We want a six-rotor camera drone for the people who inspect roofs, masts and bridges and map building sites. They work alone from a car and change batteries all day. They need a steady picture in any direction, and they need to get the aircraft home if a motor quits. Plan on 5,000 a year.

Ready to fly with its camera it should stay under 2.2 kg and hover for 25 minutes. The payload mount is rated at 500 g, camera included, because we'll offer other payloads later. Keep it within 850 mm across the turning propellers. With the propellers off, but battery and camera still on, it has to go into a case of 450 x 450 x 300 mm inside. Propellers, battery and camera must come off without tools. The camera has to look all the way round, and from straight down to 20° above the horizon, while the aircraft leans up to 25° any way. With the aircraft and the camera level, no part of the drone may show in the picture. Assume a 23 mm equivalent lens on a 3:2 sensor. If one motor stops, there must be lift enough to come down gently.

It will be put down hard, so take 3 g on landing. It flies in dry weather, in air up to 40 °C. The pilot must be able to tell from the ground which way it is heading, and it should notice a wall in front of it. We do assembly, soldering and flight testing ourselves. Around us we have machine shops, sheet-metal and extrusion firms, toolmakers with plastic, rubber and metal casting presses, printing bureaus, board assemblers and the usual catalogue suppliers.

# The design

**Lift, width and energy**

I budget 1,990 g ready to fly, of which 350 g is the camera with its mount. A full 500 g payload makes that 2,140 g, or 21.0 N.

Six rotors in a ring stand as far from their neighbours as from the centre. With 12 mm between tips, the width is three propeller diameters plus 24 mm. The 850 mm limit would allow 275 mm propellers, which cut ideal hover power by about a tenth. But each arm grows by 27 mm, and its root moment with it. I take 248 mm propellers on a 260 mm radius, 768 mm across, and keep the larger size in reserve.

At 8,000 rpm I count on 9 N and 0.13 N m per rotor. A 720 rpm/V motor gives 0.0133 N m/A, so that is 9.8 A of its 12 A. Hover needs 1.99 x 9.81 / 6 = 3.3 N, at about 4,800 rpm. If one motor stops, its opposite is shut down too, and four still give 36 N.

Shaft power in hover is about 6 x 0.047 N m x 503 rad/s = 142 W. With motor losses and electronics I allow 190 W. Four 5,250 mAh pouch cells at 15.2 V hold 80 Wh, and 80 / 190 is 0.42 h. The cells weigh 488 g, a quarter of the aircraft, so the body is built round them. The pack slides in from the rear through the middle, under the main board.

**Getting six arms into the case**

Fixed arms are out: opposite motors are 520 mm apart, and the ring needs a square of over 500 mm however it is turned. Arms that fold sideways also lose, because the hinges stand 90 mm from each other and an arm is 170 mm long, so each would cross its neighbour's root. The arms therefore fold down by 85°, beside the camera. With the legs down, the packed aircraft is about 395 x 347 x 256 mm.

Full thrust puts 9 N x 170 mm = 1.5 N m on a hinge. The arm's root sleeve turns on a 3 mm steel pin, and thrust presses its heel against a second pin, 9 mm above the first measured square to the tube. That pin takes about 170 N, or some 12 MPa in the cheeks of the socket. The latch stays out of this path. A sprung rocker hooks over the same pin and only keeps the arm from dropping; its spring gives 2.0 N/mm x 2.2 mm = 4.4 N.

The arm itself is a bought carbon tube, 12 mm outside and 10 mm inside. At the sleeve's mouth it sees 9 N x 132 mm / 88 mm³ = 14 MPa. A moulded arm would save two bonds but has about a tenth of the stiffness. Sleeve, pod and socket are glass-filled nylon, moulded, with the hinge pins' holes reamed afterwards because a moulded hole has draft. The sockets are keyed and screwed to a ribbed inner frame of the same nylon, so the arms' moments stay out of the thin shells.

**Legs out of the picture**

Legs long enough to clear the camera would stand in its level view if they were fixed, so they swing up by 78°. Raised, the rear feet are the lowest things in sight, 30° above the camera's horizon. The lens sees 27.6° up.

A 3 g landing is 58 N, so 29 N a leg. With the foot 95 mm outside the pivot, that is 2.75 N m. A geared servo would take this through its teeth. I use a small gear motor with an M3 screw instead. A bronze nut runs in the leg's forked tail and sees about 220 N along the screw. The tail belongs to a pivot block of die-cast aluminium, whose slot, pin hole and strut seat are machined. The thread's 3.4° lead angle should hold by friction. Raising the leg needs about 0.06 N m of the 0.25 N m I rate the drive for. The nut travels 12.1 mm at 2.5 mm/s, so a stroke takes 5 s.

**A steady camera**

Geared servos have play that shows in the picture, so pan, roll and tilt are direct drives: frameless motors of 0.012 N m continuous and 0.02 N m peak, on pairs of 5 x 8 mm bearings. Such motors can't carry an unbalanced camera. Two steel weights bring the centre of mass on to the tilt and roll axes, to within 0.4 mm by my estimate. About 250 g on the roll axis then asks for 0.001 N m, and tilt for less. Pan is loaded only when the aircraft leans. At 25° it can hold the whole 350 g with its centre up to 8 mm off the axis, which I'll check on the first unit.

Tilt runs from 48° up to 121° down, and roll to 40° either way. Pan is endless, so its wires go through a slip ring and then through hollow joint bolts.

The links of the gimbal are die-cast aluminium. It is stiff in thin sections, carries heat away, and takes reamed bearing seats and fine threads. Milling them from solid would be slow work for 5,000 sets a year.

Four rubber bellows of about 1 N/mm hang the gimbal at √(4,000 / 0.35) / 2π = 17 Hz, against 80 Hz from the rotors. Two loose pins catch it if a bellows tears. The upper plate slides on to a rail under the belly, and a sprung tongue releases it.

**Shells, propellers and small parts**

The shells are moulded PC-ABS with walls of nominally 1.5 mm, parted at the seam. The mould's core forms the arm slots and shuts along the sloping outer skin. Six slots in the belly and twenty in the upper shell let air past the boards.

The propellers twist on over two lugs and are locked by a sprung button. The two hands have lugs of 4.2 x 14 mm and 3.2 x 16 mm, so neither propeller fits the wrong motor. Lamps under the motors show red on the left, green on the right and white ahead. Two 40 kHz transducers look out of the chin. Motors, cells, receivers, camera module, slip ring and bearings are bought.

**Wires, assembly and service**

Three motor wires and the lamp's leads run inside each arm tube and between the two hinge pins. They stand in a loop at the main board, because folding draws in 7 mm. All plugs sit on top of that board.

Each arm and leg is built on the bench. The lower shell takes sonar, rail and frame, then the legs from below and the arms from above. The boards follow, the motor wires are soldered from above, and the upper shell closes over them. Gimbal, battery and propellers go on last. Ten screws from below open the body again.

**Check against the brief**

The larger cells and the taller body called for below aren't in the model that follows, and both hold up its release.

- Mass under 2.2 kg: to be weighed. The budget gives 1,990 g as drawn, but about 2,180 g with larger cells and the taller body, which leaves only 20 g.
- 25 minutes of hover: missed as drawn. The sum gives 25 minutes only by emptying the pack; keeping 15% back leaves 21. Cells of 7,100 mAh must go in: they keep 92 Wh for use, and with 190 g more, the body included, hover takes 190 x (2.18 / 1.99)^1.5 = 218 W, so 0.42 h, which is to be tested. Pack and body grow by about 11 mm, which the case allows. Frame, boards and arms then rise with the seam, and how the shells and the legs' cases stretch to meet them has to be worked out. The cells need about 450 Wh/l, which their maker must confirm.
- 500 g payload: met for lift, 54 N against 21.0 N, or 22.9 N with the larger cells; the mount is to be load-tested. Hover time drops with it.
- 850 mm across: met, 768 mm.
- Case of 450 x 450 x 300 mm inside: met, about 395 x 347 x 256 mm, or 267 mm high with the larger cells.
- No tools for propellers, battery and camera: met. A sprung button frees each propeller, a sprung latch the battery and the plate's tongue the camera, whose wiring parts at spring contacts.
- Camera directions at 25° of lean: met for travel. Tilt needs 45° up and 115° down and has 48° and 121°; roll has 40°. Pan's holding torque there, and the steadiness of the picture, are to be tested.
- Clear level picture: met for legs and propellers, by about 2° at the rear feet. Whether the lens ring or the opening behind it shows in the corners is to be tested. Tilted up, or with the aircraft leaning, feet and propellers can come into view.
- One motor out: lift met, 36 N against 21.0 N, or 22.9 N with the larger cells. Steering, heading above all, is to be tested. The four left turn alike in pairs, one pair a side, so heading can't be held apart from tilt; the flight controller therefore lets the aircraft turn and steers it home by compass.
- 3 g landing: to be tested by a drop, with the full payload too, which makes it 31 N a leg. The weak spot is the fork of the leg's pivot block. I estimate 50 MPa there, and about twice that if the nut bears on one prong only. The larger cells make it 34 N and up to about 120 MPa. Moist glass-filled nylon breaks at about 110, so the block is cast in the gimbal's aluminium, which yields at about 160 MPa.
- Dry air at 40 °C: to be tested. There are no seals.
- Heading seen from the ground: the lamp colours tell it, but how far off they can be read in daylight isn't shown and is to be tested.
- Wall ahead: sensors fitted; range to be tested.
- 5,000 a year: met for the making of parts, as most of those we draw ourselves are moulded or cast. Our own hours for assembly, soldering and flight testing, at nearly 100 aircraft a week, have to be worked out before release.

design.py (build123d, millimetres) builds the pieces and their assembly, and ends with product, the parts list, where each made piece names the folder of its shop programs. Its other words: bodies: what moves as one, the first standing still; joins: how the copies of a body hold; joints: a tree, each at 0 in the pose drawn; stops: copies that meet at the end of a range; loops: pins that close a linkage; couples: gears, screws, belts and cables; springs: their two ends; cables: drawn only; order: each copy with the way it comes from, and how far; show: about six seconds of the product at work; limbs: a latch, tab or flap that bends as part of its piece; yearly: how many are made in a year; spec: the ratings, loads, sizes and flows of such a product; drives: what moves each axis; tools: tool points with their payload; balances: it walks, flies, swims or balances. Part 1 of 4:

FILE: design.py
"""Folding hexacopter with retracting legs and a three-axis gimbal camera, in flight. The nose points to -y."""

import math
from bisect import bisect
from functools import cache
from itertools import accumulate, pairwise

from build123d import *


WALL = 1.5
DRAFT = 1
FINE_DRAFT = 0.6  # bores, ribs and guides
SHUT_DRAFT = 3  # where the halves of a mould shut on each other
CORNER_R, ROOT_R = 0.8, 0.5  # inside the mouldings: where walls meet, and at the roots of ribs and bosses
PILOT, CLEAR, BOSS_D, WELL_D = 1.7, 2.4, 4.4, 4.8  # for 2.2 thread-forming screws
BIG_PILOT, BIG_CLEAR, BIG_BOSS_D = 2.3, 3.2, 5.8  # for 2.9 thread-forming screws
M2, M2_PITCH, M2_DEPTH = 2, 0.4, 6.8  # tapped in the die castings
TUBE_D, TUBE_BORE = 12, 10  # carbon tube of arms and struts
TUBE_SEAT = TUBE_D + 0.1
PIN_D, SMALL_PIN_D = 3, 2  # knurled at the end that goes in last
PIN_RUN, PIN_PRESS = PIN_D + 0.05, 0.03  # both reamed

# Body. Rows: height, half width, front, rear, fullness.
BELLY, SEAM = 143, 205
BOWL = [(BELLY, 23, -69, 84, 5), (146, 27, -76, 94, 5), (154, 30.5, -86, 100, 5), (162, 33, -88.5, 99, 4.6), (169, 42, -89.5, 95, 3.6),
        (175, 55, -90.5, 94, 2.8), (183, 64, -94.5, 94.5, 2.4), (193, 68, -97, 96, 2.3), (SEAM, 69.5, -98, 97, 2.3), (SEAM + 2, 69.7, -98.1, 97.1, 2.3)]
DOME = [(SEAM - 2, 70.5, -99.5, 98, 2.3), (SEAM, 69.5, -98, 97, 2.3), (210, 65.5, -92.5, 92, 2.3), (217, 57, -81, 82, 2.3), (225, 41, -59, 63, 2.3),
        (231, 19, -27, 33, 2.3)]  # crown
SHOULDER = [(178, 12, 53, 80, 5), (181, 16.5, 52, 89, 5), (187, 20, 51, 95, 6), (195, 21.3, 50.5, 96.6, 6), (SEAM, 21.8, 50, 97.3, 6), (SEAM + 2, 21.9, 49.9, 97.5, 6)]
HOOD = [(SEAM - 2, 22, 49.8, 97.6, 6), (SEAM, 21.8, 50, 97.3, 6), (211, 20.8, 50.5, 96, 6), (215, 18, 51.5, 94, 6), (217, 13, 53, 90, 6)]
SHOULDER_TAPER = 0.15  # narrows toward the arm
CHIN = [(-110, 188), (-86, 175.5), (-85.2, 135)]  # flat face of the sonar
TAIL = [(83, 135), (84.5, 180), (87, SEAM)]
TAIL_LEAN = 12  # of the upper shell
SLOT_W, SLOT_END, SLOT_LEAN = 23, (85.6, 181), 27  # opening for the folding arm
HOOD_NOTCH = (88, 212.6)  # from this radius, to this height
LIP_HEIGHT, LIP_IN, LIP_OUT = 1.2, 1.45, 0.8
SHELL_SCREWS = [(s * x, y) for s in (1, -1) for x, y in ((26.5, -86), (52, -52), (62.8, -24.5), (62.8, 24.5), (52, 52))]
SHELL_JOINT = 201  # where the bosses of the shells meet
SONAR_APART, SONAR_Z, SONAR_FACE = 27, 165.5, -86
SONAR_LEAD = (-5.6, -3.4)  # on its board
SONAR_D, SONAR_LONG, SONAR_RING_D, SONAR_HOLE = 10, 7, 14, 13
BEZEL_D, BEZEL_PROUD = 17.6, 0.9  # round both transducers
VENT_ANGLES, VENT_RADIUS, VENT_PITCH, VENT_SIZE = (33, 147, 213, 327), 66.5, 3.4, (5, 1.6)
INLET_AT, INLET_PITCH, INLET_SIZE = 48, 5, (20, 2)  # in the belly
BUTTON_Y, BUTTON_D, BUTTON_TOP = 30, 9, 231.6
GPS_Y, GPS_Z, GPS_SIZE, GPS_SCREWS = -10, 220, 32, ((13, 13), (-13, -13))

# Frame, boards and battery
ROOF, WING = 193.5, 187.5  # undersides
TUNNEL_HALF, TUNNEL_WALL, TUNNEL_END, TUNNEL_LOW = 24.5, 1.6, 76, 175
WING_REACH, WING_HALF, WING_VALLEY = 79.5, 13.6, 59.5
RIB, RIB_Y, RIB_TOP, RIB_LOW, RING_R = 2.2, 11.7, 199.8, 181.4, 49.5  # these ribs carry the arms' moment
RIB_END, END_RIB = 70, 77.5  # over and under a wing
CROSS_RIBS = (-74.3, -55, -43, -21, -RIB_Y, RIB_Y, 21, 43, 52, 74.3)
FRAME_SCREWS, FRAME_PAD = [(s * 40.5, t * 19.5) for s in (1, -1) for t in (1, -1)], 2.5
BOARD_Z, BOARD_T, BOARD_FLAT, BOARD_CORNER = 203, 1.6, 55, 59.5
BOARD_SCREWS = [(s * 46.5, t * 27) for s in (1, -1) for t in (1, -1)]
PHASE_PADS, LAMP_PLUG = (52.4, 9), (44.5, 17.2)  # radius, and pitch or offset, in each arm's sector
PHASE_WIRE, RELIEF = 1.6, (4.2, 22.4, 3)
BATTERY_HOLES, BATTERY_HOLE_D, FLIGHT_PLUG = ((4, -55), (-4, -55)), 3.75, (0, -12.2)  # on top
RETRACT_PLUG, GIMBAL_PLUG, SONAR_PLUG, RADIO_PLUG = (35, 21), (1, -36), (-2, -28), (-1, 53)  # upright, on top
PLUG_H, LATCHING_PLUG_H = 4.3, 7.3  # JST SH and JST GH
SWITCH_BODY, PLUNGER_D, PLUNGER_TOP = (6, 3.5, 9), 3.5, 5  # tactile switch 6 x 6 x 5
AERIAL_HOLE = (29.5, 17.5)
CONTROLLER, CONTROLLER_T, CUSHION, CUSHION_ROUND = 34, 1.2, (18, 18, 6), 2
CONTROLLER_Z = BOARD_Z + BOARD_T + CUSHION[2]
RECEIVER, RECEIVER_Y = (22, 12, 3.5), 66.5
BATTERY, BATTERY_AT, BATTERY_WALL = (48, 144, 41), (0, -58, 152), 1.2
CELL, CELL_Y = (44, 125, 8), 16  # the stack has room to swell under the latch's pocket too
CONNECTOR, CONNECTOR_SCREWS = (24, 9.5, 9.5), ((8.5, -63), (-8.5, -63))
BLADE_PITCH, CONNECTOR_FLANGE = 8, 1.3
LATCH_ROOT, LATCH_END, LATCH_W, LATCH_T, LATCH_BARB, LATCH_PRESS = 124, 154, 16, 1.8, (141.8, 1.95), 5.9
HANDLE_W, HANDLE_RIB, GUARD_T = 34, 2.7, 0.5
RUNNER_X = 17

# Arms. A sleeve's x runs along the tube from the pivot.
ROTOR_RADIUS = 260
ARM_ANGLES = (0, 60, 120, 180, 240, 300)
PIVOT_R, PIVOT_Z, ARM_RISE, ARM_FOLD = 90, 193.5, 17.5, 85
TUBE_LIFT, TUBE_START, ARM_TUBE = 3, 23, 135
SLEEVE = [(-10, 11, -8.6, 13.2, 4), (4, 11, -8.5, 13.2, 4), (20, 10.1, -7.1, 13, 2.8), (39.5, 8, -5, 11, 2.1)]
KNUCKLE_R, SLEEVE_PARTING = 8.5, 2.5
STOP_PIN, CATCH_PIN = (-6.5, 9), (4, 9)
CATCH_W, CATCH_PRESS = 13.4, 12
CATCH_REST = ((-4.4, 1), 10.2)  # from, to and top of the bridge that the hook's arm lies on while the arm is folded
CATCH = [(-12.12, -1.4), (-11.95, 1.5), (-2.2, 1.5), (-2.2, -1.2), (-1.1, -2.2), (1.1, -2.2), (2.2, -1.2), (2.6, 4.1), (15.5, 4.1), (15.5, 5.3),
         (14.5, 5.8), (-1, 5.6), (-13, 4.9), (-14.6, 3.2), (-14.6, 0.8), (-12.8, -1.4)]
SPRING_FITTED = 5.7
CATCH_SPRING, LOCK_SPRING = (5, 0.5, 3, 7.9), (3.6, 0.35, 4, 7.5)  # outside, wire, active coils, free length
SPRING_SEAT = (15, 7.4)
TUBE_PINS, TUBE_PIN_LONG = (28, 146), 4  # sunk in the bosses under sleeve and pod
SOCKET_Z, SOCKET_SCREWS, SOCKET_CHEEK = WING + WALL, (63.5, 72.5), (11.3, 14)
SOCKET_TIP, SOCKET_FORK, SOCKET_END, SOCKET_FLOOR = 58.5, 77.5, 93.2, 3.4
KEY_X, KEY_Y, KEY = 75, 6.9, (2.4, 5.8)  # two keys under each socket set the arm's direction
SOCKET_CHIN = [(SOCKET_END - 1.8, SOCKET_Z), (SOCKET_END, SOCKET_Z + 3.6)]  # clears the shoulder
POD_Z, POD_D, POD_TOP, POD_WAIST, POD_BORE = 244, 38, 11, 4, 32
POD_SEAT, POD_FLOOR = 9, 1.8
NECK = [(138.5, 7.8, -4.7, 10.7, 2), (149, 8.2, -4.7, 11.3, 2.1), (158, 9.6, -4.5, 12.6, 2.3), (166, 12, -2.5, 11.6, 2.5)]
RIM_DROP = 6.8  # the pod's rim lies this far under the tube's axis
LENS_D, LENS_DEPTH, LENS_WALL, LENS_RIM = 34, 8, 1.4, 0.7
LENS_LEG, LENS_LEDGE, LENS_PLAY = (3.6, 14.4, 15.6), 7, 0.2
LAMP_X, LAMP_Z, LAMP_D, LAMP_T, LAMP_SCREWS = 1.3, 1.4, 24, 1, ((0, 9.6), (0, -9.6))
LAMP_PADS = (8, 4.2)
COLLAR_D, COLLAR_H, COLLAR_FLOOR = 32, 12.5, 1.2
MOTOR_D, MOTOR_H = 27.9, 23
MOTOR_SCREWS = ((5.66, 5.66), (-5.66, -5.66), (6.72, -6.72), (-6.72, 6.72))  # M3 on 16 and 19
LEAD_X = -12.2  # where the motor's leads go down

# Propeller lock
ADAPTER_D, ADAPTER_BASE, ADAPTER_SCREWS = 22, 3.6, ((5.66, 5.66), (-5.66, -5.66))
SPIGOT_D, SPIGOT_H = 7.4, 1  # on the motor's bell; it centres the adapter
LIMITER = (3.6, 2.6, 2.1)  # the adapter's screws tighten on these sleeves
POST_D, POST_TOP, LOCK_D, LOCK_TOP = 10, 7.8, 7, 9.2
LUG_Z, LUG_RAMP, SEAT_ANGLE = 5.9, 0.3, 18  # the lugs ride up the ramps and draw the hub on to the post's cone
LUGS = {1: (4.2, 7), -1: (3.2, 8)}  # width and reach, for each hand
WING_TIP, WING_Z, WING_NOTCH = 6.7, (3, 4.9), 0.6  # the gate lies in the notch
HUB_D, HUB_Z, HUB_RECESS = 25, (3.7, 9.4), 17.6
# Blade rows: radius, chord, pitch angle, thickness, height of the middle
BLADE = [(8.5, 12.5, 8, 4.2, 6.4), (16, 14, 17, 3.8, 6.2), (27, 21, 26, 2.9, 5), (42, 27, 24, 2.3, 4.4), (60, 26, 20, 2.1, 5.2), (80, 22.5, 16, 1.8, 6.3),
         (100, 18, 13, 1.6, 7.1), (115, 13, 11, 1.5, 7.6), (124, 7, 10, 1.4, 8)]
CAMBER, BLADE_EDGE = 0.04, 0.8
PROPELLER_ANGLES = (-25, 10, 20, -40, -35, 5)

# Legs. A leg's x runs along the strut from its pivot.
LEG_X, LEG_Z, LEG_RISE, LEG_SWING = 40.5, 153, 14.5, 78
SCREW_OFFSET, SCREW_PITCH, GEARBOX_Z = 7.5, 0.5, 167.2
NUT_D, NUT_W, NUT_PIN_D, NUT_SPAN = 6.4, 4.6, 3.6, 16.4
CASE = [(26.6, 139), (39.5, 139), (43, 145.5), (45.5, 150), (46, 163), (46.5, WING), (26.6, WING)]
CASE_HALF, CASE_FLOOR, CASE_CHEEK = 10, 8.4, 6.8
CASE_SCREW, CASE_SCREW_SEAT, CASE_MOUNTS = (42.3, 172), 8, ((42.6, 5), (29.6, 7.7))
FORK = [(0, 4.4), (5.6, 7.2), (10.9, 3.3)]  # half of the leg's slotted tail
STRUT_START, STRUT = 11, 171
BLOCK_HALF, BLOCK_HUB, BLOCK_END, FERRULE_D = 6.5, 5.4, 32, 15.4
STRUT_SCREWS = (26, 171)
TEE_START, TEE_END, TEE_LONG, TEE_D = 164, 187.5, 28, 12
SKID_AT, SKID_D, SKID = (190.4, 11.2), 8, 268
FIN_LONG, FIN_T = 31, 3.2
FOOT_D, FOOT_LONG, FOOT_END, FOOT_ROUND = 24, 53, 143, 7
WHIP_ROOT, WHIP_ANGLE, WHIP_D, WHIP_LONG = (31.9, 142.2), 61, 3.4, 59
WHIP_COLLAR = (4.8, 1)  # caught between case and lid

# Gimbal mount
PAN_Y = -34
RAIL_Y, RAIL_HALF, RAIL_FLANGE = (-58, -8), 15, (138.4, 139.9)
RAIL_SCREWS = [(s * 6, y) for s in (1, -1) for y in (-47, -14)]
CONTACT_Y, CONTACT = -28, (14, 6)
CONTACT_RAMP = (3, 0.6)  # long and high: two of them lift the rail's spring pins on to the plate and on to its pads
DROP_PIN_D, DROP_HEAD_D, DROP_TRAVEL, GLUE_GAP = 3.2, 10.4, 3, 0.1
HOOKS_Y, HOOK_LONG, SLIDE_LANDS, SLIDE_PLAY = (-50, -18), 12, (9.9, 11.4), 0.15
TONGUE_W, TONGUE_T, TONGUE_ROOT, THUMB_PAD = 12, 2.4, -4, (-47, -38)  # the camera's release, from the pan axis
DAMPER_SQUARE, DAMPER_D, DAMPER_RIBS = 56, 12.6, 4
DAMPER_NECK, DAMPER_HEAD, DAMPER_BORE, DAMPER_WALL = 9, 11, 7.2, 0.95  # hollow bellows of 50 Shore A, 1 N/mm each: the gimbal swings at 17 Hz
PLATE_H, PLATE_RING, PLATE_HALF, PLATE_WAIST = 9, 14.4, 31.5, 25
UPPER_PLATE_Z, LOWER_PLATE_Z = 128, 101
GIMBAL_BOARD, GIMBAL_BOARD_Z = (42, 50, 1), 106
COVER_SCREWS = [(s * 16, t * 19) for s in (1, -1) for t in (1, -1)]
COVER = [(109, 22.5, -26.5, 26.5, 6), (114, 22, -26, 26, 6), (118, 19, -23, 23, 5), (121, 11, -14, 14, 4)]
LEAD_HOLE, LEAD_SLOT, RING_PLUG, PAN_PLUG = (0, 13), (9.6, 5), (13, 0), (0, 20)
INDEX_R, INDEX_MAGNET = 8, (3, 1)  # marks straight ahead on the pan rotor

# Gimbal joint, along its axis from the first bearing
BEARING_D, BEARING_BORE, BEARING_W, BEARING_FLANGE = 8, 5, 2.5, (9.2, 0.6)  # MF85
LAND_D, LAND, BEARING_SPAN, BEARING_SEAT = 6.3, 0.5, 10, BEARING_D + 0.02  # the inner ring bears on a land of the driven link
IDLER_FLOAT = 0.3  # between the idler's flange and the yoke
TUBE_TOP = BEARING_SPAN - BEARING_FLANGE[1] - 0.15  # the spacer alone places the second bearing
CUP_FLOOR, CUP_BORE, CUP_TUBE, STATOR_SEAT = 2.1, 26.4, 11.2, 5.4
ROTOR_D, ROTOR_TOP = 24, 11.3
BOLT_PITCH, BOLT_TIP, BOLT_BORE, BOLT_HEAD, BOLT_SLOT = 0.5, 5, 2.8, (LAND_D, 1.2), (1, 0.7)  # the head bears on an inner ring only
SENSOR_BOARD = (25.8, 13, 0.8)
LINER_WALL = 0.2  # sleeving where wires pass through metal

# Gimbal
PAN_SEAT, PAN_D, PAN_HUB_H = 91.6, 35, 10.6
PAN_SCREWS = (15.3, 3, 30)  # radius, count, first angle
CAMERA_Y, CAMERA_Z, ROLL = -48, 37.5, -9
ROLL_SEAT, ROLL_D, ARM_BACK = 42, 31, 45  # the seat lies behind the camera's centre, the back behind the pan axis
ARM_FRONT = [(10, -10.4), (18.5, -10.8), (23, -19), (29.1, -38)]
ARM_REAR = [(ARM_BACK, -37), (31, -10), (20, -0.6)]
ARM_HALF, ARM_RIB = 14.5, (12.2, 1.2)  # a rib down each edge of its front
ARM_SCREWS = ((9.6, -41.3), (-9.6, -41.3))
MUSHROOM_Y, MUSHROOM_SEAT, MUSHROOM = 41, 17.5, (33, 27, 20)
YOKE_R, YOKE_HALF, YOKE_HUB = (36.5, 40.2), 6.3, 26
TILT_SEAT, TILT_D, TILT_RIM = 25.7, 30, 11
CAP = [(0, 4.2), (8.6, 4), (9.4, 3.3), (9.5, 2.3), (12.4, 1.9), (14.2, 1.2), (14.65, 0.6), (14.7, 0), (13.4, 0), (13.35, -1.5), (12.45, -1.5), (12.4, 0.7), (8.4, 1.15),
       (8.2, 2.5), (7.7, 2.8), (0, 3)]
ROLL_LIMIT, ROLL_STUD_R, ROLL_STUD_D, ROLL_LUG = 40, 10.5, 3.2, 3  # a lug on the yoke between two studs on the pan arm
TILT_RANGE, TILT_PIN_R, TILT_PIN_LONG, TILT_LUG = [-48, 121], 10.5, 8, (4, 1.2)  # a pin in the yoke between two lugs on the camera
ROLL_WEIGHT = (25, 8.6, 5)  # outside, bore, height: it balances the tilt motor
BALL_R, BALL_HALF, BALL_FLAT = 34, 25.5, 29.5
SNOUT_D, SNOUT_STEP, SNOUT_FACE, LENS_HOLE = (44, 37.2), 28.3, 38, 19
GLASS_D, GLASS_T = 34.8, 1
RING = [(21.4, 0), (22.2, 0), (23, 0.8), (23, 3.4), (21.8, 4.6), (19.6, 4.6), (19.6, 11), (18.6, 12), (16.6, 12), (16.6, 10.5)]
RING_BORE = [(17.6, 10.5), (17.6, 9.6), (18.7, 9.6), (18.7, 3.6), (21.4, 3.6)]
CAMERA_SCREWS = [(s * 17, t * 14) for s in (1, -1) for t in (1, -1)]
CHASSIS, TRUNNION_D = (46, 37, 2), 10
MODULE_SCREWS, PROCESSOR_SCREWS, PROCESSOR_Z = ((0, 9), (0, -9)), ((8.5, 12.5), (-8.5, -12.5)), 4.5
CARD_Z, CARD_SLOT = -6.6, (12, 1.6)  # in the camera's top, for a microSD card of 11 x 15 x 1
GYRO_BOARD, GYRO_Y, GYRO_Z, GYRO_SCREWS = (28, 12, 1), -20.5, 4, ((11, 1), (-11, 1))
GYRO_PLUG = (0, -2.7)  # under its board
WEIGHT_SEAT, WEIGHT_SPIGOT = -30, (15.8, 0.8)
TILT_WEIGHT = [(11, 0), (16.5, 2.6), (16.5, 6)]  # it balances the lens

CUT = Mode.SUBTRACT


def sin(a):
    return math.sin(math.radians(a))


def cos(a):
    return math.cos(math.radians(a))


def tan(a):
    return math.tan(math.radians(a))


def asin(v):
    return math.degrees(math.asin(v))


def turn(x, y, angle):
    return x * cos(angle) - y * sin(angle), x * sin(angle) + y * cos(angle)


def shape(points, plane=Plane.XY, r=0):
    """A sketch through the points, its corners rounded by r."""
    if sum(a[0] * b[1] - a[1] * b[0] for a, b in zip(points, [*points[1:], points[0]])) < 0:
        points = points[::-1]
    with BuildSketch(plane) as sketch:
        Polygon(*points, align=None)
        if r:
            fillet(sketch.vertices(), r)
    return sketch.sketch


class Rod(BasePartObject):
    """A round boss or hole from a to b, d across at a. Draft narrows it toward b; negative draft widens it."""

    def __init__(self, d, a, b, draft=0, mode=Mode.ADD):
        way = Vector(b) - Vector(a)
        plane, end = Plane(a, z_dir=way), d / 2 - way.length * tan(draft)
        super().__init__(Solid.make_cone(d / 2, end, way.length, plane) if draft else Solid.make_cylinder(d / 2, way.length, plane), mode=mode)


class Boss(Rod):
    """The same along z."""

    def __init__(self, d, z0, z1, draft=0, mode=Mode.ADD):
        super().__init__(d, (0, 0, z0), (0, 0, z1), draft, mode)


class Pilot(Boss):
    """A cored hole for a thread-forming screw, from its mouth at z0."""

    def __init__(self, z0, z1):
        super().__init__(PILOT + 0.05, z0, z1, FINE_DRAFT, CUT)


class Pad(BasePartObject):
    """A block or pocket of the sizes x and y (a length about the middle, or from and to) at z0, which draft narrows toward z1."""

    def __init__(self, x, y, z0, z1, draft=0, r=0, plane=Plane.XY, mode=Mode.ADD):
        (x0, x1), (y0, y1) = (v if isinstance(v, tuple) else (-v / 2, v / 2) for v in (x, y))
        ends = []
        for z, less in ((z0, 0), (z1, abs(z1 - z0) * tan(draft))):
            corners = [(x0 + less, y0 + less), (x1 - less, y0 + less), (x1 - less, y1 - less), (x0 + less, y1 - less)]
            ends.append(shape(corners, Plane.XY.offset(z), r and max(r - less, 0.2)).face())
        block = Solid.make_loft([end.outer_wire() for end in ends], ruled=True) if draft else Solid.extrude(ends[0], Vector(0, 0, z1 - z0))
        super().__init__(plane.location * block, mode=mode)


def pocket(face, mouth, floor, draft=FINE_DRAFT):
    """The room of a drafted pocket with round corners and a rounded floor. The face, drawn on the XY plane, gives its size at the floor."""
    depth = abs(floor - mouth)
    rim = Face(face.outer_wire().offset_2d(-CORNER_R).offset_2d(CORNER_R + depth * tan(draft)))
    room = Solid.extrude_taper(rim if rim.normal_at().Z > 0 else -rim, (0, 0, depth), draft)
    room = room.fillet(ROOT_R, room.faces().sort_by(Axis.Z)[-1].edges())
    return Pos(0, 0, mouth) * (room if floor > mouth else room.mirror(Plane.XY))


def ring_edge(builder, r, z):
    """The round edge about the z axis that lies nearest to this radius and height."""
    return min(builder.edges().filter_by(GeomType.CIRCLE), key=lambda edge: math.dist((edge.radius, *edge.arc_center), (r, 0, 0, z)))


def between(rows, s):
    """The row at s, on curves that pass through the rows and never overshoot them."""
    s = min(max(s, rows[0][0]), rows[-1][0])
    rates = [[(v - u) / (b[0] - a[0]) for u, v in zip(a, b)] for a, b in zip(rows, rows[1:])]
    slopes = [rates[0], *([2 * p * q / (p + q) if p * q > 0 else 0 for p, q in zip(a, b)] for a, b in zip(rates, rates[1:])), rates[-1]]
    k = min(bisect([r[0] for r in rows], s), len(rows) - 1) - 1
    h = rows[k + 1][0] - rows[k][0]
    t = (s - rows[k][0]) / h
    return [(1 + 2 * t) * (1 - t) ** 2 * a + t * (1 - t) ** 2 * h * p + t * t * (3 - 2 * t) * b + t * t * (t - 1) * h * q
            for a, b, p, q in zip(rows[k], rows[k + 1], slopes[k], slopes[k + 1])]


def oval(s, half, low, high, n, taper=0):
    """A closed section at height s, from low to high. n: 2 is an ellipse, 6 nearly square. Taper narrows it toward high."""
    points = []
    for a in range(270, 630, 10):
        r = (abs(cos(a)) ** n + abs(sin(a)) ** n) ** (-1 / n)
        points.append(Vector(half * r * cos(a) * (1 - taper * r * sin(a)), (low + high) / 2 + (high - low) / 2 * r * sin(a), s))
    return Wire([Edge.make_spline(points, periodic=True, parameters=list(range(len(points) + 1)))])


def hull(rows, wall=0, opening=1, taper=0, count=8, at=Plane.XY):
    """A smooth body lofted along z through the rows. With a wall: the room in it, open at the top (1) or the bottom (-1)."""
    first, last, steps = rows[0][0] + wall * (opening > 0), rows[-1][0] - wall * (opening < 0), 200
    fine = [between(rows, first + (last - first) * k / steps) for k in range(steps + 1)]
    run = [0, *accumulate(math.dist(a[:3], b[:3]) for a, b in zip(fine, fine[1:]))]
    sections = []
    for k in range(count):
        goal = run[-1] * k / (count - 1)
        i = min(bisect(run, goal), steps) - 1
        s = first + (last - first) * (i + (goal - run[i]) / (run[i + 1] - run[i])) / steps
        near = [(between(rows, s + wall * sin(a)), wall * cos(a)) for a in range(-90, 91, 10)]
        sizes = min(r[1] - w for r, w in near), max(r[2] + w for r, w in near), min(r[3] - w for r, w in near)
        sections.append(at * oval(s, *sizes, between(rows, s)[4], taper))
    return Solid.make_loft(sections)


ALONG_X = Plane.YZ
SIDE_VIEW = Plane.XZ
ARMS = [Rot(0, 0, a) for a in ARM_ANGLES]
SIDES = [Rot(0, 0, 0), Rot(0, 0, 180)]
SLEEVE_AT = Pos(PIVOT_R, 0, PIVOT_Z) * Rot(0, -ARM_RISE, 0)
POD_AT = Pos(ROTOR_RADIUS, 0, POD_Z)
TUBE_AT_MOTOR = PIVOT_Z - POD_Z + (ROTOR_RADIUS - PIVOT_R) * tan(ARM_RISE) + TUBE_LIFT / cos(ARM_RISE)
RIM = Pos(0, 0, TUBE_AT_MOTOR - RIM_DROP / cos(ARM_RISE)) * Rot(0, -ARM_RISE, 0)
UPRIGHT, SLEEVE_IN_POD = RIM.inverse(), (POD_AT * RIM).inverse() * SLEEVE_AT
STOP_AT = (SLEEVE_AT * Pos(STOP_PIN[0], 0, STOP_PIN[1])).position
TUBE_PIN_Z = TUBE_LIFT - TUBE_BORE / 2 - TUBE_PIN_LONG
MOUNT_SCREWS = [(x, s * y) for x, y in CASE_MOUNTS for s in (1, -1)]
SCREW_X = LEG_X - SCREW_OFFSET
NUT_STROKE = SCREW_OFFSET * tan(LEG_SWING / 2)
TAIL_ANGLE = 180 + LEG_SWING / 2 - LEG_RISE
DAMPERS = [(s * DAMPER_SQUARE / 2, t * DAMPER_SQUARE / 2) for s in (1, -1) for t in (1, -1)]
DAMPER_H = UPPER_PLATE_Z - LOWER_PLATE_Z - PLATE_H
ROLL_DROP = CAMERA_Z - PAN_SEAT
ROLL_ZERO = CAMERA_Y - PAN_Y + ROLL_SEAT + LAND
KEYS = [(KEY_X, KEY_Y), (KEY_X, -KEY_Y)]


# ---------------------------------------------------------------- body


def side_outline(points, wall):
    with BuildSketch(ALONG_X) as outline:
        add(shape(points))
        if wall:
            offset(amount=-wall, kind=Kind.INTERSECTION)
    return outline.sketch


@cache
def skin(upper, wall=0):
    """The upper or lower body with its six shoulders; with a wall, the room in it."""
    if upper:
        main, shoulder = hull(DOME, wall, -1, count=9), hull(HOOD, wall, -1, SHOULDER_TAPER, 9)
        view = [(-130, SEAM - 10), (TAIL[-1][0] + 10 * tan(TAIL_LEAN), SEAM - 10), (TAIL[-1][0] - 40 * tan(TAIL_LEAN), SEAM + 40), (-130, SEAM + 40)]
    else:
        main, shoulder = hull(BOWL, wall, count=30), hull(SHOULDER, wall, 1, SHOULDER_TAPER, 7)
        if wall == WALL:  # inside, the floors blend into the sides
            main, shoulder = (room.fillet(WALL, room.faces().sort_by(Axis.Z)[0].edges()) for room in (main, shoulder))
        view = [*CHIN, *TAIL[:-1], (2 * TAIL[-1][0] - TAIL[-2][0], 2 * SEAM - TAIL[-2][1]), (CHIN[0][0], 2 * SEAM - TAIL[-2][1])]
    with BuildPart() as body:
        add(main)
        extrude(side_outline(view, wall), 100, both=True, mode=Mode.INTERSECT)
        for arm in ARMS:
            add(arm * Rot(0, 0, -90) * shoulder)
    return body.part


def lip_ring(inside, outside):
    """The band along the seam between the shoulders."""
    _, half, front, rear, n = between(BOWL, SEAM)
    with BuildSketch(Plane.XY.offset(SEAM)) as band:
        add(Face(oval(0, half - outside, front + outside, rear - outside, n)))
        add(Face(oval(0, half - inside, front + inside, rear - inside, n)), mode=CUT)
        with PolarLocations(PIVOT_R - 10, len(ARMS)):
            Rectangle(60, 58 + 2 * outside, mode=CUT)
        with Locations((0, rear)):
            Rectangle(60, 40, mode=CUT)
    return band.sketch


def arm_slot(reach=45):
    with BuildPart() as slot:
        with Locations(Pos(SLOT_END[0], 0, SLOT_END[1]) * Rot(0, -SLOT_LEAN, 0)):
            Pad((-0.45, reach), SLOT_W + 0.9, 32, -22, 0.8, 6)
    return slot.part


def retract_window():
    with BuildPart() as window:
        Pad((CASE[0][0] - 0.6, CASE[-2][0] + 0.6), 2 * CASE_HALF + 1.2, TUNNEL_LOW + 4, BELLY - 2, FINE_DRAFT, 0.8)
    return window.part


def battery_window():
    with BuildPart() as window:
        Pad(BATTERY[0] + 0.9, (BATTERY_AT[2] - 0.45, BATTERY_AT[2] + BATTERY[2] + 0.45), -TUNNEL_END - 25, -TUNNEL_END - 1, 0.2, 1.5, SIDE_VIEW)
    return window.part


def screw_wells():
    with BuildPart() as wells:
        with Locations(*SHELL_SCREWS):
            Boss(WELL_D, SHELL_JOINT - WALL, BELLY, -FINE_DRAFT)
    return wells.part


def sonar_bezel(more=0):
    with BuildPart() as bezel:
        with BuildSketch(SIDE_VIEW.offset(-SONAR_FACE - 0.9)), Locations((0, SONAR_Z)):
            SlotCenterToCenter(SONAR_APART, BEZEL_D + more)
        extrude(amount=20 if more else 0.9 + BEZEL_PROUD, taper=-DRAFT if more else 10)
    return bezel.part


def make_lower_shell():
    with BuildPart() as shell:
        add(skin(False))
        split(bisect_by=Plane.XY.offset(SEAM), keep=Keep.BOTTOM)
        with BuildPart(mode=CUT) as room:
            add(skin(False, WALL))
            tail = room.faces().filter_by(GeomType.PLANE).sort_by_distance((0, TAIL[0][0], BATTERY_AT[2] + 10))[0]
            fillet(tail.edges().sort_by(Axis.Z)[:3], CORNER_R)
        with BuildPart(mode=Mode.PRIVATE) as inside:
            with Locations(*SHELL_SCREWS), Locations(Rot(0, 0, 90)):
                Boss(WELL_D + 2.8, SHELL_JOINT, BELLY, -FINE_DRAFT)
            with Locations(*FRAME_SCREWS):
                Boss(BOSS_D - 0.2, WING, BELLY, -FINE_DRAFT)
            with Locations(*RAIL_SCREWS):
                Boss(BOSS_D, BATTERY_AT[2] - 1, BELLY, -DRAFT)
            with Locations((RUNNER_X, 0), (-RUNNER_X, 0)):
                Pad(1.2, (BATTERY_AT[1], TAIL[1][0]), BELLY, BATTERY_AT[2] - 0.1, FINE_DRAFT)  # the battery slides on these
            add(skin(False, WALL / 3), mode=Mode.INTERSECT)
        bosses = inside.solids().sort_by(Axis.Y)
        for group, radius in ((bosses[2:], ROOT_R), (bosses[:2], ROOT_R - 0.1)):  # the nose's pair stands close to the wall
            add(group)
            fillet(shell.edges(Select.NEW).filter_by_position(Axis.Z, BELLY, SHELL_JOINT - 1), radius)
        add(screw_wells(), mode=CUT)
        with Locations(*SHELL_SCREWS):
            Boss(CLEAR, SHELL_JOINT - 2, SHELL_JOINT + 1, mode=CUT)
        with Locations(*FRAME_SCREWS):
            Pilot(WING, WING - 8)
        with Locations(*RAIL_SCREWS):
            Pilot(BELLY, BELLY + 6.5)
        add([arm * arm_slot() for arm in ARMS], mode=CUT)
        add([side * retract_window() for side in SIDES], mode=CUT)
        add(battery_window(), mode=CUT)
        with BuildPart():
            add(sonar_bezel())
            with GridLocations(SONAR_APART, 0, 2, 1):
                Rod(SONAR_RING_D + 0.3, (0, SONAR_FACE + 1, SONAR_Z), (0, SONAR_FACE - 2, SONAR_Z), -3, CUT)
        with GridLocations(SONAR_APART, 0, 2, 1):
            Rod(SONAR_HOLE, (0, SONAR_FACE - 2, SONAR_Z), (0, SONAR_FACE + 4, SONAR_Z), mode=CUT)
        with Locations((0, CONTACT_Y)):
            Pad(CONTACT[0] + 1, CONTACT[1] + 1, BELLY - 1, BELLY + 3, mode=CUT)
        with Locations((0, INLET_AT)), GridLocations(0, INLET_PITCH, 1, 6):
            Pad(*INLET_SIZE, BELLY - 1, BELLY + 3, r=0.9, mode=CUT)
        extrude(lip_ring(WALL + 1, LIP_OUT - 0.1), -LIP_HEIGHT - 0.1, mode=CUT)
    return shell.part


def hood_notch(reach=110):
    with BuildPart() as notch:
        Pad((HOOD_NOTCH[0], reach), SLOT_W + 0.6, SEAM - 1, HOOD_NOTCH[1] + 3, DRAFT)
        Pad((HOOD_NOTCH[0] - 1, reach + 1), 30, HOOD_NOTCH[1], HOOD_NOTCH[1] + 5, mode=CUT)
    return notch.part


def dome_openings():
    with BuildPart() as openings:
        for angle in VENT_ANGLES:
            with Locations(Rot(0, 0, angle) * Pos(VENT_RADIUS, 0) * Rot(0, 0, -17 * math.copysign(1, tan(angle)))), GridLocations(0, VENT_PITCH, 1, 5):
                Pad(VENT_SIZE[0], VENT_SIZE[1] + 0.3, SEAM + 16, SEAM + 1.5, DRAFT)
        with Locations((0, BUTTON_Y)):
            Boss(BUTTON_D + 0.5, BUTTON_TOP - 8, BUTTON_TOP + 2, -DRAFT)
    return openings.part


def make_upper_shell():
    with BuildPart() as shell:
        add(skin(True))
        split(bisect_by=Plane.XY.offset(SEAM), keep=Keep.TOP)
        add(skin(True, WALL), mode=CUT)
        with BuildPart(mode=Mode.PRIVATE) as inside:
            with Locations(*SHELL_SCREWS):
                Boss(BOSS_D - 0.3, SHELL_JOINT, SEAM + 20, -FINE_DRAFT)
            with Locations((0, GPS_Y)), Locations(*GPS_SCREWS):
                Boss(BOSS_D - 0.2, GPS_Z + 1, DOME[-1][0], -FINE_DRAFT)
            add(skin(True, WALL / 3).fuse(Pad(220, 220, SHELL_JOINT, SEAM - 1, mode=Mode.PRIVATE)), mode=Mode.INTERSECT)
        add(inside.part)
        with Locations(*SHELL_SCREWS):
            Pilot(SHELL_JOINT, SHELL_JOINT + 6)
        with Locations((0, GPS_Y)), Locations(*GPS_SCREWS):
            Pilot(GPS_Z + 1, GPS_Z + 8)
        extrude(lip_ring(LIP_IN - 0.1, LIP_OUT), -LIP_HEIGHT)
        add([arm * hood_notch() for arm in ARMS], mode=CUT)
        add(dome_openings(), mode=CUT)
    return shell.part


def tunnel():
    with BuildPart() as room:
        Pad(2 * TUNNEL_HALF + 0.5, 2 * TUNNEL_END + 10, TUNNEL_LOW - 5, ROOF, FINE_DRAFT)
        fillet(room.faces().sort_by(Axis.Z)[-1].edges().filter_by(Axis.Y), CORNER_R)
    return room.part


def frame_blank():
    """The six wings, drafted both ways from their underside; the tunnel's ends run from wing to wing."""
    half = []
    for a in (-60, 0, 60):
        half += [turn(x, y, a) for x, y in ((SOCKET_TIP, -WING_HALF), (WING_REACH, -WING_HALF), (WING_REACH, WING_HALF), (SOCKET_TIP, WING_HALF))]
        half += [turn(WING_VALLEY, y, a + 30) for y in (-6, 6)]
    outline = shape([turn(x, y, a) for a in (0, 180) for x, y in half[1:-3]], Plane.XY.offset(WING), 2)
    with BuildPart() as blank:
        extrude(outline, WING - RIB_LOW, taper=DRAFT)
        mirror(about=Plane.XY.offset(WING), mode=Mode.REPLACE)
        extrude(outline, RIB_TOP - WING, taper=SHUT_DRAFT)
        for z, across in ((RIB_LOW, SOCKET_TIP), (TUNNEL_LOW, RING_R - 4)):
            with BuildSketch(Plane.XY.offset(z)):
                RegularPolygon(across, len(ARMS), major_radius=False, rotation=30)
        loft(ruled=True)
    return blank.part


def frame_bays(under):
    """The fields between the tunnel's walls, the ring, and two ribs along each wing; under the wings, cross ribs tie in the bosses."""
    end = END_RIB + RIB / 2 if under else RIB_END
    with BuildSketch() as ribs:
        RegularPolygon(RING_R + RIB / 2, len(ARMS), major_radius=False, rotation=30)
        fillet(ribs.vertices(), RIB)
        RegularPolygon(RING_R - RIB / 2, len(ARMS), major_radius=False, rotation=30, mode=CUT)
        Rectangle(2 * (TUNNEL_HALF + TUNNEL_WALL), 4 * WING_REACH)
        with Locations(*ARMS):
            with Locations((0, RIB_Y), (0, -RIB_Y)):
                RectangleRounded(end, RIB, 0.8, align=(Align.MIN, Align.CENTER))
            if under:
                with Locations(*[(x, 0) for x in (*SOCKET_SCREWS, END_RIB)]):
                    Rectangle(RIB, 2 * RIB_Y)
                with Locations(*[(x, 0) for x in SOCKET_SCREWS]):
                    Circle(BIG_BOSS_D / 2)
                with Locations(((RING_R + END_RIB) / 2, 0)):
                    Rectangle(END_RIB - RING_R, RIB)
        if not under:
            with Locations(*BOARD_SCREWS):
                Circle(BOSS_D / 2 + 0.25)
    with BuildSketch() as bays:
        Rectangle(2.4 * WING_REACH, 2.4 * WING_REACH)
        add(ribs.sketch, mode=CUT)
    return [bay for bay in bays.sketch.faces() if bay.area > 10]


def make_frame():
    side = TUNNEL_HALF + TUNNEL_WALL
    with BuildPart() as frame:
        add(frame_blank())
        add([pocket(bay, TUNNEL_LOW - 1, WING) for bay in frame_bays(under=True)], mode=CUT)
        add([pocket(bay, RIB_TOP + 1, WING + (FRAME_PAD if any(map(bay.is_inside, FRAME_SCREWS)) else WALL)) for bay in frame_bays(under=False)], mode=CUT)
        add([Pos(0, (front + rear) / 2) * pocket(Face.make_rect(2 * (side - RIB), rear - front - RIB), RIB_TOP + 1, ROOF + WALL) for front, rear in pairwise(CROSS_RIBS)], mode=CUT)
        with BuildPart(mode=CUT):  # the ribs fall toward the sockets
            slope = shape([(SOCKET_TIP, RIB_TOP), (RIB_END + 1, WING + 3.6), (RIB_END + 1, RIB_TOP)], SIDE_VIEW)
            for arm in ARMS:
                extrude(arm * slope, WING_HALF, both=True)
            Pad(2 * side + 2, 4 * WING_REACH, WING, BOARD_Z, mode=CUT)
        with Locations(*BOARD_SCREWS):
            Boss(BOSS_D, RIB_TOP, BOARD_Z, FINE_DRAFT)
            Pilot(BOARD_Z, WING + FRAME_PAD)
        with Locations(*ARMS):
            with Locations(*[(x, 0) for x in SOCKET_SCREWS]):
                Boss(BIG_PILOT, WING + 2, WING - 7, mode=CUT)
            with Locations(*KEYS):
                Pad(KEY[0] + 0.04, KEY[1] + 0.1, WING - 1, WING + 2, mode=CUT)
        add(tunnel(), mode=CUT)
        with Locations(*SIDES):
            with Locations((SCREW_X, 0)):
                Boss(12.6, WING - 1, WING + 3, mode=CUT)  # round the leg's gear motor
            with Locations(*MOUNT_SCREWS):
                Boss(CLEAR, WING - 1, WING + 3, mode=CUT)
        with Locations(*FRAME_SCREWS, *CONNECTOR_SCREWS):
            Boss(CLEAR, WING - 1, ROOF + 2, mode=CUT)
        with Locations(AERIAL_HOLE, (-AERIAL_HOLE[0], AERIAL_HOLE[1])):
            Boss(4, WING - 1, WING + 3, mode=CUT)
    return frame.part


def make_sonar_ring():
    """A grommet: the shell sits in its groove."""
    r, groove, bore = SONAR_RING_D / 2, SONAR_HOLE / 2 + 0.15, SONAR_D / 2 - 0.2
    with BuildPart() as ring:
        revolve(shape([(bore, -0.3), (r - 0.4, -0.3), (r, 0.1), (r, 0.6), (groove, 0.6), (groove, 2.4), (r + 0.7, 2.4), (r + 0.6, 4.8), (bore, 4.8)], SIDE_VIEW), Axis.Z)
    return ring.part


def make_sonar():
    with BuildPart() as can:
        Boss(SONAR_D, 0, SONAR_LONG)
        Boss(SONAR_D - 1.6, 0, 0.8, mode=CUT)
        Boss(4, 0.8, 0.2, 60)
    return can.part


def make_sonar_board():
    with BuildPart() as board:
        Pad(SONAR_APART + 15, 15, 0, 1, r=2)
    return board.part


def make_main_board():
    half = (BOARD_FLAT - BOARD_CORNER * cos(30)) / sin(30)
    with BuildPart() as board:
        extrude(shape([turn(BOARD_CORNER, y, a + 30) for a in ARM_ANGLES for y in (-half, half)]), BOARD_T)
        with Locations(*BOARD_SCREWS):
            Boss(CLEAR, 0, BOARD_T, mode=CUT)
        with Locations(*BATTERY_HOLES):
            Boss(BATTERY_HOLE_D, 0, BOARD_T, mode=CUT)
    return board.part


def make_strain_relief():
    """A bead of silicone holds a motor's three wires over their solder joints."""
    with BuildPart() as bead:
        Pad(*RELIEF[:2], 0, RELIEF[2], 10, 1.8)
        with GridLocations(0, PHASE_PADS[1], 1, 3):
            Boss(PHASE_WIRE, 0, RELIEF[2], mode=CUT)
    return bead.part


def make_flight_controller():
    with BuildPart() as board:
        Pad(CONTROLLER, CONTROLLER, 0, CONTROLLER_T, r=3)
    return board.part


def make_cushion():
    with BuildPart() as pad:
        Pad(*CUSHION[:2], 0, CUSHION[2], r=CUSHION_ROUND)
    return pad.part


def make_gps():
    with BuildPart() as module:
        Pad(GPS_SIZE, GPS_SIZE, 0, 1, r=2)
        Pad(18, 18, 1, 5, r=2)  # ceramic patch
        Pad(16, 12, 0, -2.2)
        with Locations(*GPS_SCREWS):
            Boss(CLEAR, 0, 1, mode=CUT)
    return module.part


def make_receiver():
    with BuildPart() as module:
        Pad(*RECEIVER[:2], 0, 1, r=1)
        Pad(RECEIVER[0] - 9, RECEIVER[1] - 2, 1, RECEIVER[2])
        with GridLocations(RECEIVER[0] - 4, 0, 2, 1):
            Boss(2, 1, 2.4)
    return module.part


def make_switch():
    width, height, span = SWITCH_BODY
    with BuildPart() as body:
        Pad(width, width, 0, height - 0.4)
        Pad(width - 0.3, width - 0.3, height - 0.4, height)  # steel cover
        with GridLocations(0.76 * width, 0.76 * width, 2, 2):
            Boss(0.8, height, height + 0.2)
        Boss(PLUNGER_D + 0.2, height - 1.3, height, mode=CUT)
        with GridLocations(0, span / 2, 1, 2):
            Pad(span, 0.7, 0, 0.3)  # terminals
    return body.part


def make_switch_plunger():
    with BuildPart() as plunger:
        Boss(PLUNGER_D, SWITCH_BODY[1] - 0.8, PLUNGER_TOP)
        chamfer(plunger.faces().sort_by(Axis.Z)[-1].edges(), 0.15)
    return plunger.part


BUTTON_GRIP = 0.8
BUTTON_FOOT = BOARD_Z + BOARD_T + PLUNGER_TOP - BUTTON_GRIP
BUTTON_HEAD, BUTTON_FLANGE = BUTTON_TOP - BUTTON_FOOT - 3.8, BUTTON_D + 2.4


def make_power_button():
    """A long cap on the switch; its flange keeps it under the shell."""
    r, top, grip = BUTTON_D / 2, BUTTON_TOP - BUTTON_FOOT, PLUNGER_D / 2 - 0.045
    with BuildPart() as button:
        revolve(shape([(0, top - 1.6), (1.1, top - 1.6), (1.4, BUTTON_GRIP), (grip, BUTTON_GRIP), (grip, 0), (2.6, 0), (2.85, BUTTON_HEAD), (BUTTON_FLANGE / 2, BUTTON_HEAD),
                       (BUTTON_FLANGE / 2 - 0.05, BUTTON_HEAD + 1), (r, BUTTON_HEAD + 1), (r - 0.1, top - 0.5), (r - 0.6, top), (0, top)], SIDE_VIEW), Axis.Z)
    return button.part


# ---------------------------------------------------------------- battery: its origin is the middle of its lower front edge

CASE_TOP = BATTERY[2] - BATTERY_WALL
SOCKET_LOW = CASE_TOP - CONNECTOR[2]
GUARD_Y = (LATCH_ROOT - 1.4, BATTERY[1] - 0.1)


def battery_room(wall=BATTERY_WALL):
    with BuildPart() as room:
        Pad(BATTERY[0] - 2 * wall, (wall, BATTERY[1] - wall), CASE_TOP, wall, FINE_DRAFT, 3 - wall)
        fillet(room.faces().sort_by(Axis.Z)[0].edges(), CORNER_R + BATTERY_WALL - wall)
    return room.part


def battery_notches():
    with BuildPart() as notches:
        Pad(CONNECTOR[0] + 0.2, (-2, 4), SOCKET_LOW, CASE_TOP + 1, -SHUT_DRAFT)
        Pad(HANDLE_W + 0.1, (BATTERY[1] - 4, BATTERY[1] + 2), CASE_TOP - HANDLE_RIB - GUARD_T, CASE_TOP + 1, -SHUT_DRAFT)
    return notches.part


def make_battery_case():
    with BuildPart() as case:
        add(battery_room(0))
        add(battery_room(), mode=CUT)
        add(battery_notches(), mode=CUT)
    return case.part

def make_battery_lid():
    barb, rise = LATCH_BARB
    slot, rib = LATCH_W + 2.4, BATTERY_WALL
    with BuildPart() as lid:
        Pad(BATTERY[0], (0, BATTERY[1]), 0, BATTERY_WALL, r=3)
        Pad(HANDLE_W, (BATTERY[1] - 5, LATCH_END + 5), 0, BATTERY_WALL, r=3)  # handle
        Pad(HANDLE_W - 4, (LATCH_END + 3, LATCH_END + 4.4), 0, -5, DRAFT)
        for across, end in ((slot + rib, LATCH_END + 3.5), (HANDLE_W - rib, LATCH_END + 2)):  # its ribs wall in the latch's pocket
            with GridLocations(across, 0, 2, 1):
                Pad(rib, (GUARD_Y[0], end), 0, -HANDLE_RIB, DRAFT)
        Pad(HANDLE_W - rib, (GUARD_Y[0], LATCH_ROOT), 0, -HANDLE_RIB, DRAFT)
        with GridLocations(BATTERY[0] - 2 * BATTERY_WALL - 1.2, 0, 2, 1):
            Pad(1, (6, BATTERY[1] - 6), 0, -1.5)
        Pad(slot, (LATCH_ROOT, LATCH_END + 1.2), 0, 2, mode=CUT)
        Pad(LATCH_W, (LATCH_ROOT - 0.5, LATCH_END), BATTERY_WALL - LATCH_T, BATTERY_WALL)  # sprung tongue
        extrude(shape([(barb - 5, BATTERY_WALL), (barb, BATTERY_WALL), (barb, BATTERY_WALL + rise), (barb - 0.6, BATTERY_WALL + rise)], ALONG_X), LATCH_W / 2, both=True)
        with Locations((0, LATCH_END - 3.2)), GridLocations(0, 2.4, 1, 3):
            Pad(LATCH_W - 2, 1.2, BATTERY_WALL, BATTERY_WALL + 2.5, DRAFT)  # thumb pad
    return lid.part


def make_latch_guard():
    """The floor of the latch's pocket: it shuts the cells off from the outside."""
    with BuildPart() as guard:
        Pad(HANDLE_W, GUARD_Y, 0, GUARD_T)
    return guard.part


def make_cell():
    with BuildPart() as cell:
        Pad(CELL[0], (0, CELL[1]), 0, CELL[2])
        fillet(cell.edges().filter_by(Axis.Y), 2)
        with GridLocations(20, 0, 2, 1):
            Pad(10, (-3.4, 0), CELL[2] / 2 - 0.2, CELL[2] / 2 + 0.2)  # tabs
    return cell.part


def make_battery_monitor():
    with BuildPart() as board:
        Pad(40, (-1.6, 0), 0, 36)
        Pad(30, (-4, -1.6), 4, 22)
    return board.part


def make_battery_socket():
    """Its two flanges straddle the case's front wall."""
    front = -CONNECTOR_FLANGE
    with BuildPart() as socket:
        Pad(CONNECTOR[0], (front, front + CONNECTOR[1]), 0, CONNECTOR[2])
        for y in (front, BATTERY_WALL + 0.15):
            Pad(CONNECTOR[0] + 4, (y, y + CONNECTOR_FLANGE - 0.05), -2, CONNECTOR[2])
        with GridLocations(BLADE_PITCH, 0, 3, 1):
            Pad(0.8, (front, front + 7.5), 2, 7.5, mode=CUT)
            Pad(2.4, (1.2, 8.3), -front, -front - 1.3, 30, plane=SIDE_VIEW, mode=CUT)  # lead-in
    return socket.part


def make_battery_plug():
    top = ROOF - BATTERY_AT[2] - SOCKET_LOW
    with BuildPart() as plug:
        Pad(CONNECTOR[0], (-CONNECTOR[1], 0), 0, top)
        with GridLocations(BLADE_PITCH, 0, 3, 1):
            Pad(0.7, (0, 7), 2.4, 7.1)
        with Locations(*[(x, y - BATTERY_AT[1] + CONNECTOR_FLANGE + 0.1) for x, y in CONNECTOR_SCREWS]):
            Boss(PILOT, top, top - 7, mode=CUT)
    return plug.part


# ---------------------------------------------------------------- arms


def make_hinge_socket(reamed=True):
    inner, outer = SOCKET_CHEEK
    top = STOP_AT.Z + 4
    with BuildPart() as socket:
        extrude(shape([(SOCKET_TIP, -2.8), (SOCKET_FORK, -outer), (SOCKET_END, -outer), (SOCKET_END, outer), (SOCKET_FORK, outer), (SOCKET_TIP, 2.8)],
                      Plane.XY.offset(SOCKET_Z)), top - SOCKET_Z, taper=FINE_DRAFT)
        extrude(shape([(SOCKET_TIP - 1, SOCKET_Z + SOCKET_FLOOR), (SOCKET_SCREWS[0] + 4, SOCKET_Z + SOCKET_FLOOR), (SOCKET_FORK - 1, top), (SOCKET_FORK - 1, top + 1),
                       (SOCKET_TIP - 1, top + 1)], SIDE_VIEW), 20, both=True, mode=CUT)
        extrude(shape([(STOP_AT.X + 4, top), (SOCKET_END, PIVOT_Z + 3), (SOCKET_END + 1, top + 1), (STOP_AT.X + 4, top + 1)], SIDE_VIEW), 20, both=True, mode=CUT)
        extrude(shape([(SOCKET_TIP + 1, -1), (SOCKET_FORK + 0.4, -inner - 0.2), (SOCKET_END + 2, -inner - 0.2), (SOCKET_END + 2, inner + 0.2), (SOCKET_FORK + 0.4, inner + 0.2),
                       (SOCKET_TIP + 1, 1)], Plane.XY.offset(top + 1)), SOCKET_Z + SOCKET_FLOOR - top - 1, taper=FINE_DRAFT, mode=CUT)
        extrude(shape([*SOCKET_CHIN, (SOCKET_END + 1, SOCKET_Z)], SIDE_VIEW), 20, both=True, mode=CUT)
        Pad((PIVOT_R - KNUCKLE_R - 1.5, SOCKET_END + 2), 2 * inner + 0.1, SOCKET_Z - 1, SOCKET_Z + SOCKET_FLOOR + 0.5, mode=CUT)
        with Locations(*[(x, 0) for x in SOCKET_SCREWS]):
            Boss(BIG_CLEAR, SOCKET_Z + SOCKET_FLOOR + 0.5, SOCKET_Z, FINE_DRAFT, CUT)
        with Locations(*KEYS):
            Pad(*KEY, SOCKET_Z, WING)
            Pad(*KEY, WING, WING - 0.8, 30)
        if reamed:
            with Locations((PIVOT_R, 0, PIVOT_Z), STOP_AT):
                Rod(PIN_D - PIN_PRESS, (0, -20, 0), (0, 20, 0), mode=CUT)
    return socket.part


def sleeve_channel():
    with BuildPart() as channel:
        Pad(16.8, (-6.6, 7.6), -KNUCKLE_R - 3, TUBE_START - WALL, 2.6, 4.5, ALONG_X)
    return channel.part


def catch_pocket():
    with BuildPart() as pocket:
        Pad((-KNUCKLE_R - 3, CATCH_PIN[0] + 17), CATCH_W + 0.8, 15, SPRING_SEAT[1], DRAFT)
        Pad((-KNUCKLE_R - 3, SPRING_SEAT[0] - 3.5), CATCH_W + 0.5, SPRING_SEAT[1], 4.5, DRAFT)
        Pad(CATCH_REST[0], CATCH_W + 2, CATCH_REST[1], 4, -DRAFT, mode=CUT)
    return pocket.part


def tube_seat(bottom, mouth, lift=0):
    """The bore for a bonded tube along x, with its lead-in."""
    way = math.copysign(1, mouth - bottom)
    wide = TUBE_SEAT + 2 * abs(mouth - bottom) * tan(FINE_DRAFT)
    with BuildPart() as seat:
        Rod(TUBE_SEAT, (bottom, 0, lift), (mouth + way, 0, lift), -FINE_DRAFT)
        Rod(wide + 1.4, (mouth + way * 0.4, 0, lift), (mouth - way * 0.6, 0, lift), 45)
    return seat.part


def tube_pin_seat(x, proud=0):
    """For the pin that clocks the bonded tube."""
    with Locations((x, 0)):
        Boss(7.2, TUBE_PIN_Z + 3.7, TUBE_PIN_Z - proud, 5)
        Boss(SMALL_PIN_D, TUBE_PIN_Z - proud, TUBE_PIN_Z + TUBE_PIN_LONG, FINE_DRAFT, CUT)


def make_root_sleeve(reamed=True):
    heel = STOP_PIN[0] + PIN_D / 2
    knuckle = [(-KNUCKLE_R * cos(a), -KNUCKLE_R * sin(a) * 1.02) for a in (15, 52, 90)]
    with BuildPart() as sleeve:
        add(hull(SLEEVE, count=6, at=ALONG_X))
        with BuildSketch(SIDE_VIEW):
            with BuildLine():
                ThreePointArc(*knuckle)
                Polyline(knuckle[2], (0, -12), (-15, -12), (-15, 16), (heel + 0.1, 16), (heel, STOP_PIN[1] - 1.8), (-KNUCKLE_R - 0.2, SLEEVE_PARTING), knuckle[0])
            make_face()
        extrude(amount=15, both=True, mode=CUT)
        tube_pin_seat(TUBE_PINS[0], 0.7)
        add([sleeve_channel(), catch_pocket(), tube_seat(TUBE_START, SLEEVE[-1][0], TUBE_LIFT)], mode=CUT)
        Rod(8.4, (TUBE_START - 2, 0, TUBE_LIFT - 1.4), (TUBE_START + 1, 0, TUBE_LIFT - 1.4), mode=CUT)
        Pad((-KNUCKLE_R - 1, -2), 8, -10, -4, DRAFT, mode=CUT)  # the wires pass here when the arm is folded
        with Locations((SPRING_SEAT[0], 0)):
            Boss(CATCH_SPRING[0] - 1.4, SPRING_SEAT[1], SPRING_SEAT[1] + 1, 5)
        if reamed:
            Rod(PIN_RUN, (0, -15, 0), (0, 15, 0), mode=CUT)
            with Locations((CATCH_PIN[0], 0, CATCH_PIN[1])):
                Rod(SMALL_PIN_D - PIN_PRESS, (0, -15, 0), (0, 15, 0), mode=CUT)
    return sleeve.part


def make_catch():
    """A rocker about its origin: the hook at -x, the button at +x."""
    spring = SPRING_SEAT[0] - CATCH_PIN[0], 0, SPRING_SEAT[1] + SPRING_FITTED - CATCH_PIN[1]
    with BuildPart() as catch:
        extrude(shape(CATCH, SIDE_VIEW), CATCH_W / 2, both=True, taper=FINE_DRAFT)
        Rod(SMALL_PIN_D + 0.15, (0, CATCH_W / 2, 0), (0, -CATCH_W / 2, 0), -FINE_DRAFT, CUT)
        with Locations(spring):
            Boss(CATCH_SPRING[0] - 1.4, 0.5, -1, 5)
    return catch.part


def make_spring(d, wire):
    with BuildPart() as spring:
        Boss(d, 0, SPRING_FITTED)
        Boss(d - 2 * wire, 0, SPRING_FITTED, mode=CUT)
    return spring.part


def make_tube(d, length):
    with BuildPart() as tube:
        Rod(d, (0, 0, 0), (length, 0, 0))
        Rod(d - TUBE_D + TUBE_BORE, (0, 0, 0), (length, 0, 0), mode=CUT)
    return tube.part


def make_arm_tube():
    with BuildPart() as tube:
        add(make_tube(TUBE_D, ARM_TUBE))
        with Locations(*[(x - TUBE_START, 0) for x in TUBE_PINS]):
            Boss(SMALL_PIN_D, 0, -TUBE_D, mode=CUT)
    return tube.part


def pod_room():
    with BuildPart() as room:
        Boss(POD_BORE + 0.1, -5, 14, DRAFT)
        with Locations(UPRIGHT):
            Boss(POD_BORE, POD_SEAT - POD_FLOOR, -16, -DRAFT, Mode.INTERSECT)
    return room.part


def pod_bore():
    end = TUBE_START + ARM_TUBE
    with BuildPart() as bore:
        add(SLEEVE_IN_POD * tube_seat(end, NECK[0][0], TUBE_LIFT))
        with Locations(SLEEVE_IN_POD):
            Rod(TUBE_BORE - 0.6, (end - 1, 0, TUBE_LIFT), (end + 9, 0, TUBE_LIFT), DRAFT)
    return bore.part


def pod_top():
    """The collar's recess, and the windows over the ledges that hold the lens."""
    with BuildPart() as top:
        with Locations(UPRIGHT):
            Boss(COLLAR_D, POD_SEAT, POD_TOP + 1, -ARM_RISE - DRAFT)
        with Locations((LAMP_X, 0)), Locations(*SIDES):
            Pad(LENS_LEG[0] + 1.2, (LENS_LEG[1] - 0.3, LENS_LEG[2] + 1.25), 15, LENS_LEDGE, DRAFT)
    return top.part


def make_pod():
    """Its origin is the middle of the rim under the motor, and x runs along the tube."""
    r = POD_D / 2
    section = [(0, -10), (r - 0.7, -10), (r, POD_WAIST), (r - 0.3, POD_TOP - 1), (r - 1.2, POD_TOP), (0, POD_TOP)]
    with BuildPart() as pod:
        revolve(shape(section, Plane(UPRIGHT * SIDE_VIEW.location)), Axis.Z.located(UPRIGHT))
        split(bisect_by=Plane.XY, keep=Keep.TOP)
        add(SLEEVE_IN_POD * hull(NECK, count=6, at=ALONG_X))
        with Locations(SLEEVE_IN_POD):
            tube_pin_seat(TUBE_PINS[1])
        add([pod_room(), pod_bore(), pod_top()], mode=CUT)
        Boss(LENS_D + 0.4, 0, -2, -30, CUT)
        with Locations((LAMP_X, 0)), Locations(*LAMP_SCREWS):
            Boss(BOSS_D + 0.2, 9, LAMP_Z, DRAFT)
            Pilot(LAMP_Z, LAMP_Z + 6.2)
        with Locations(UPRIGHT * Pos(0, 0, POD_SEAT - POD_FLOOR / 2)):
            motor_holes(0.6, Rot(0, -ARM_RISE, 0))
    return pod.part


def motor_holes(more=0, lean=Rot()):
    """Holes for the motor's screws, its shaft's end and its leads."""
    for at, d in (*[(at, 3.3) for at in MOTOR_SCREWS], ((0, 0), 7)):
        with Locations(Pos(at) * lean):
            Boss(d + more, -2.4, 2.4, mode=CUT)
    with Locations(Pos(LEAD_X, 0) * lean):
        Pad(3.6 + more / 2, 7.4, -2.4, 2.4, r=1.5, mode=CUT)


LENS_SPHERE = ((LENS_D / 2) ** 2 + (LENS_DEPTH - LENS_RIM) ** 2) / (2 * (LENS_DEPTH - LENS_RIM))
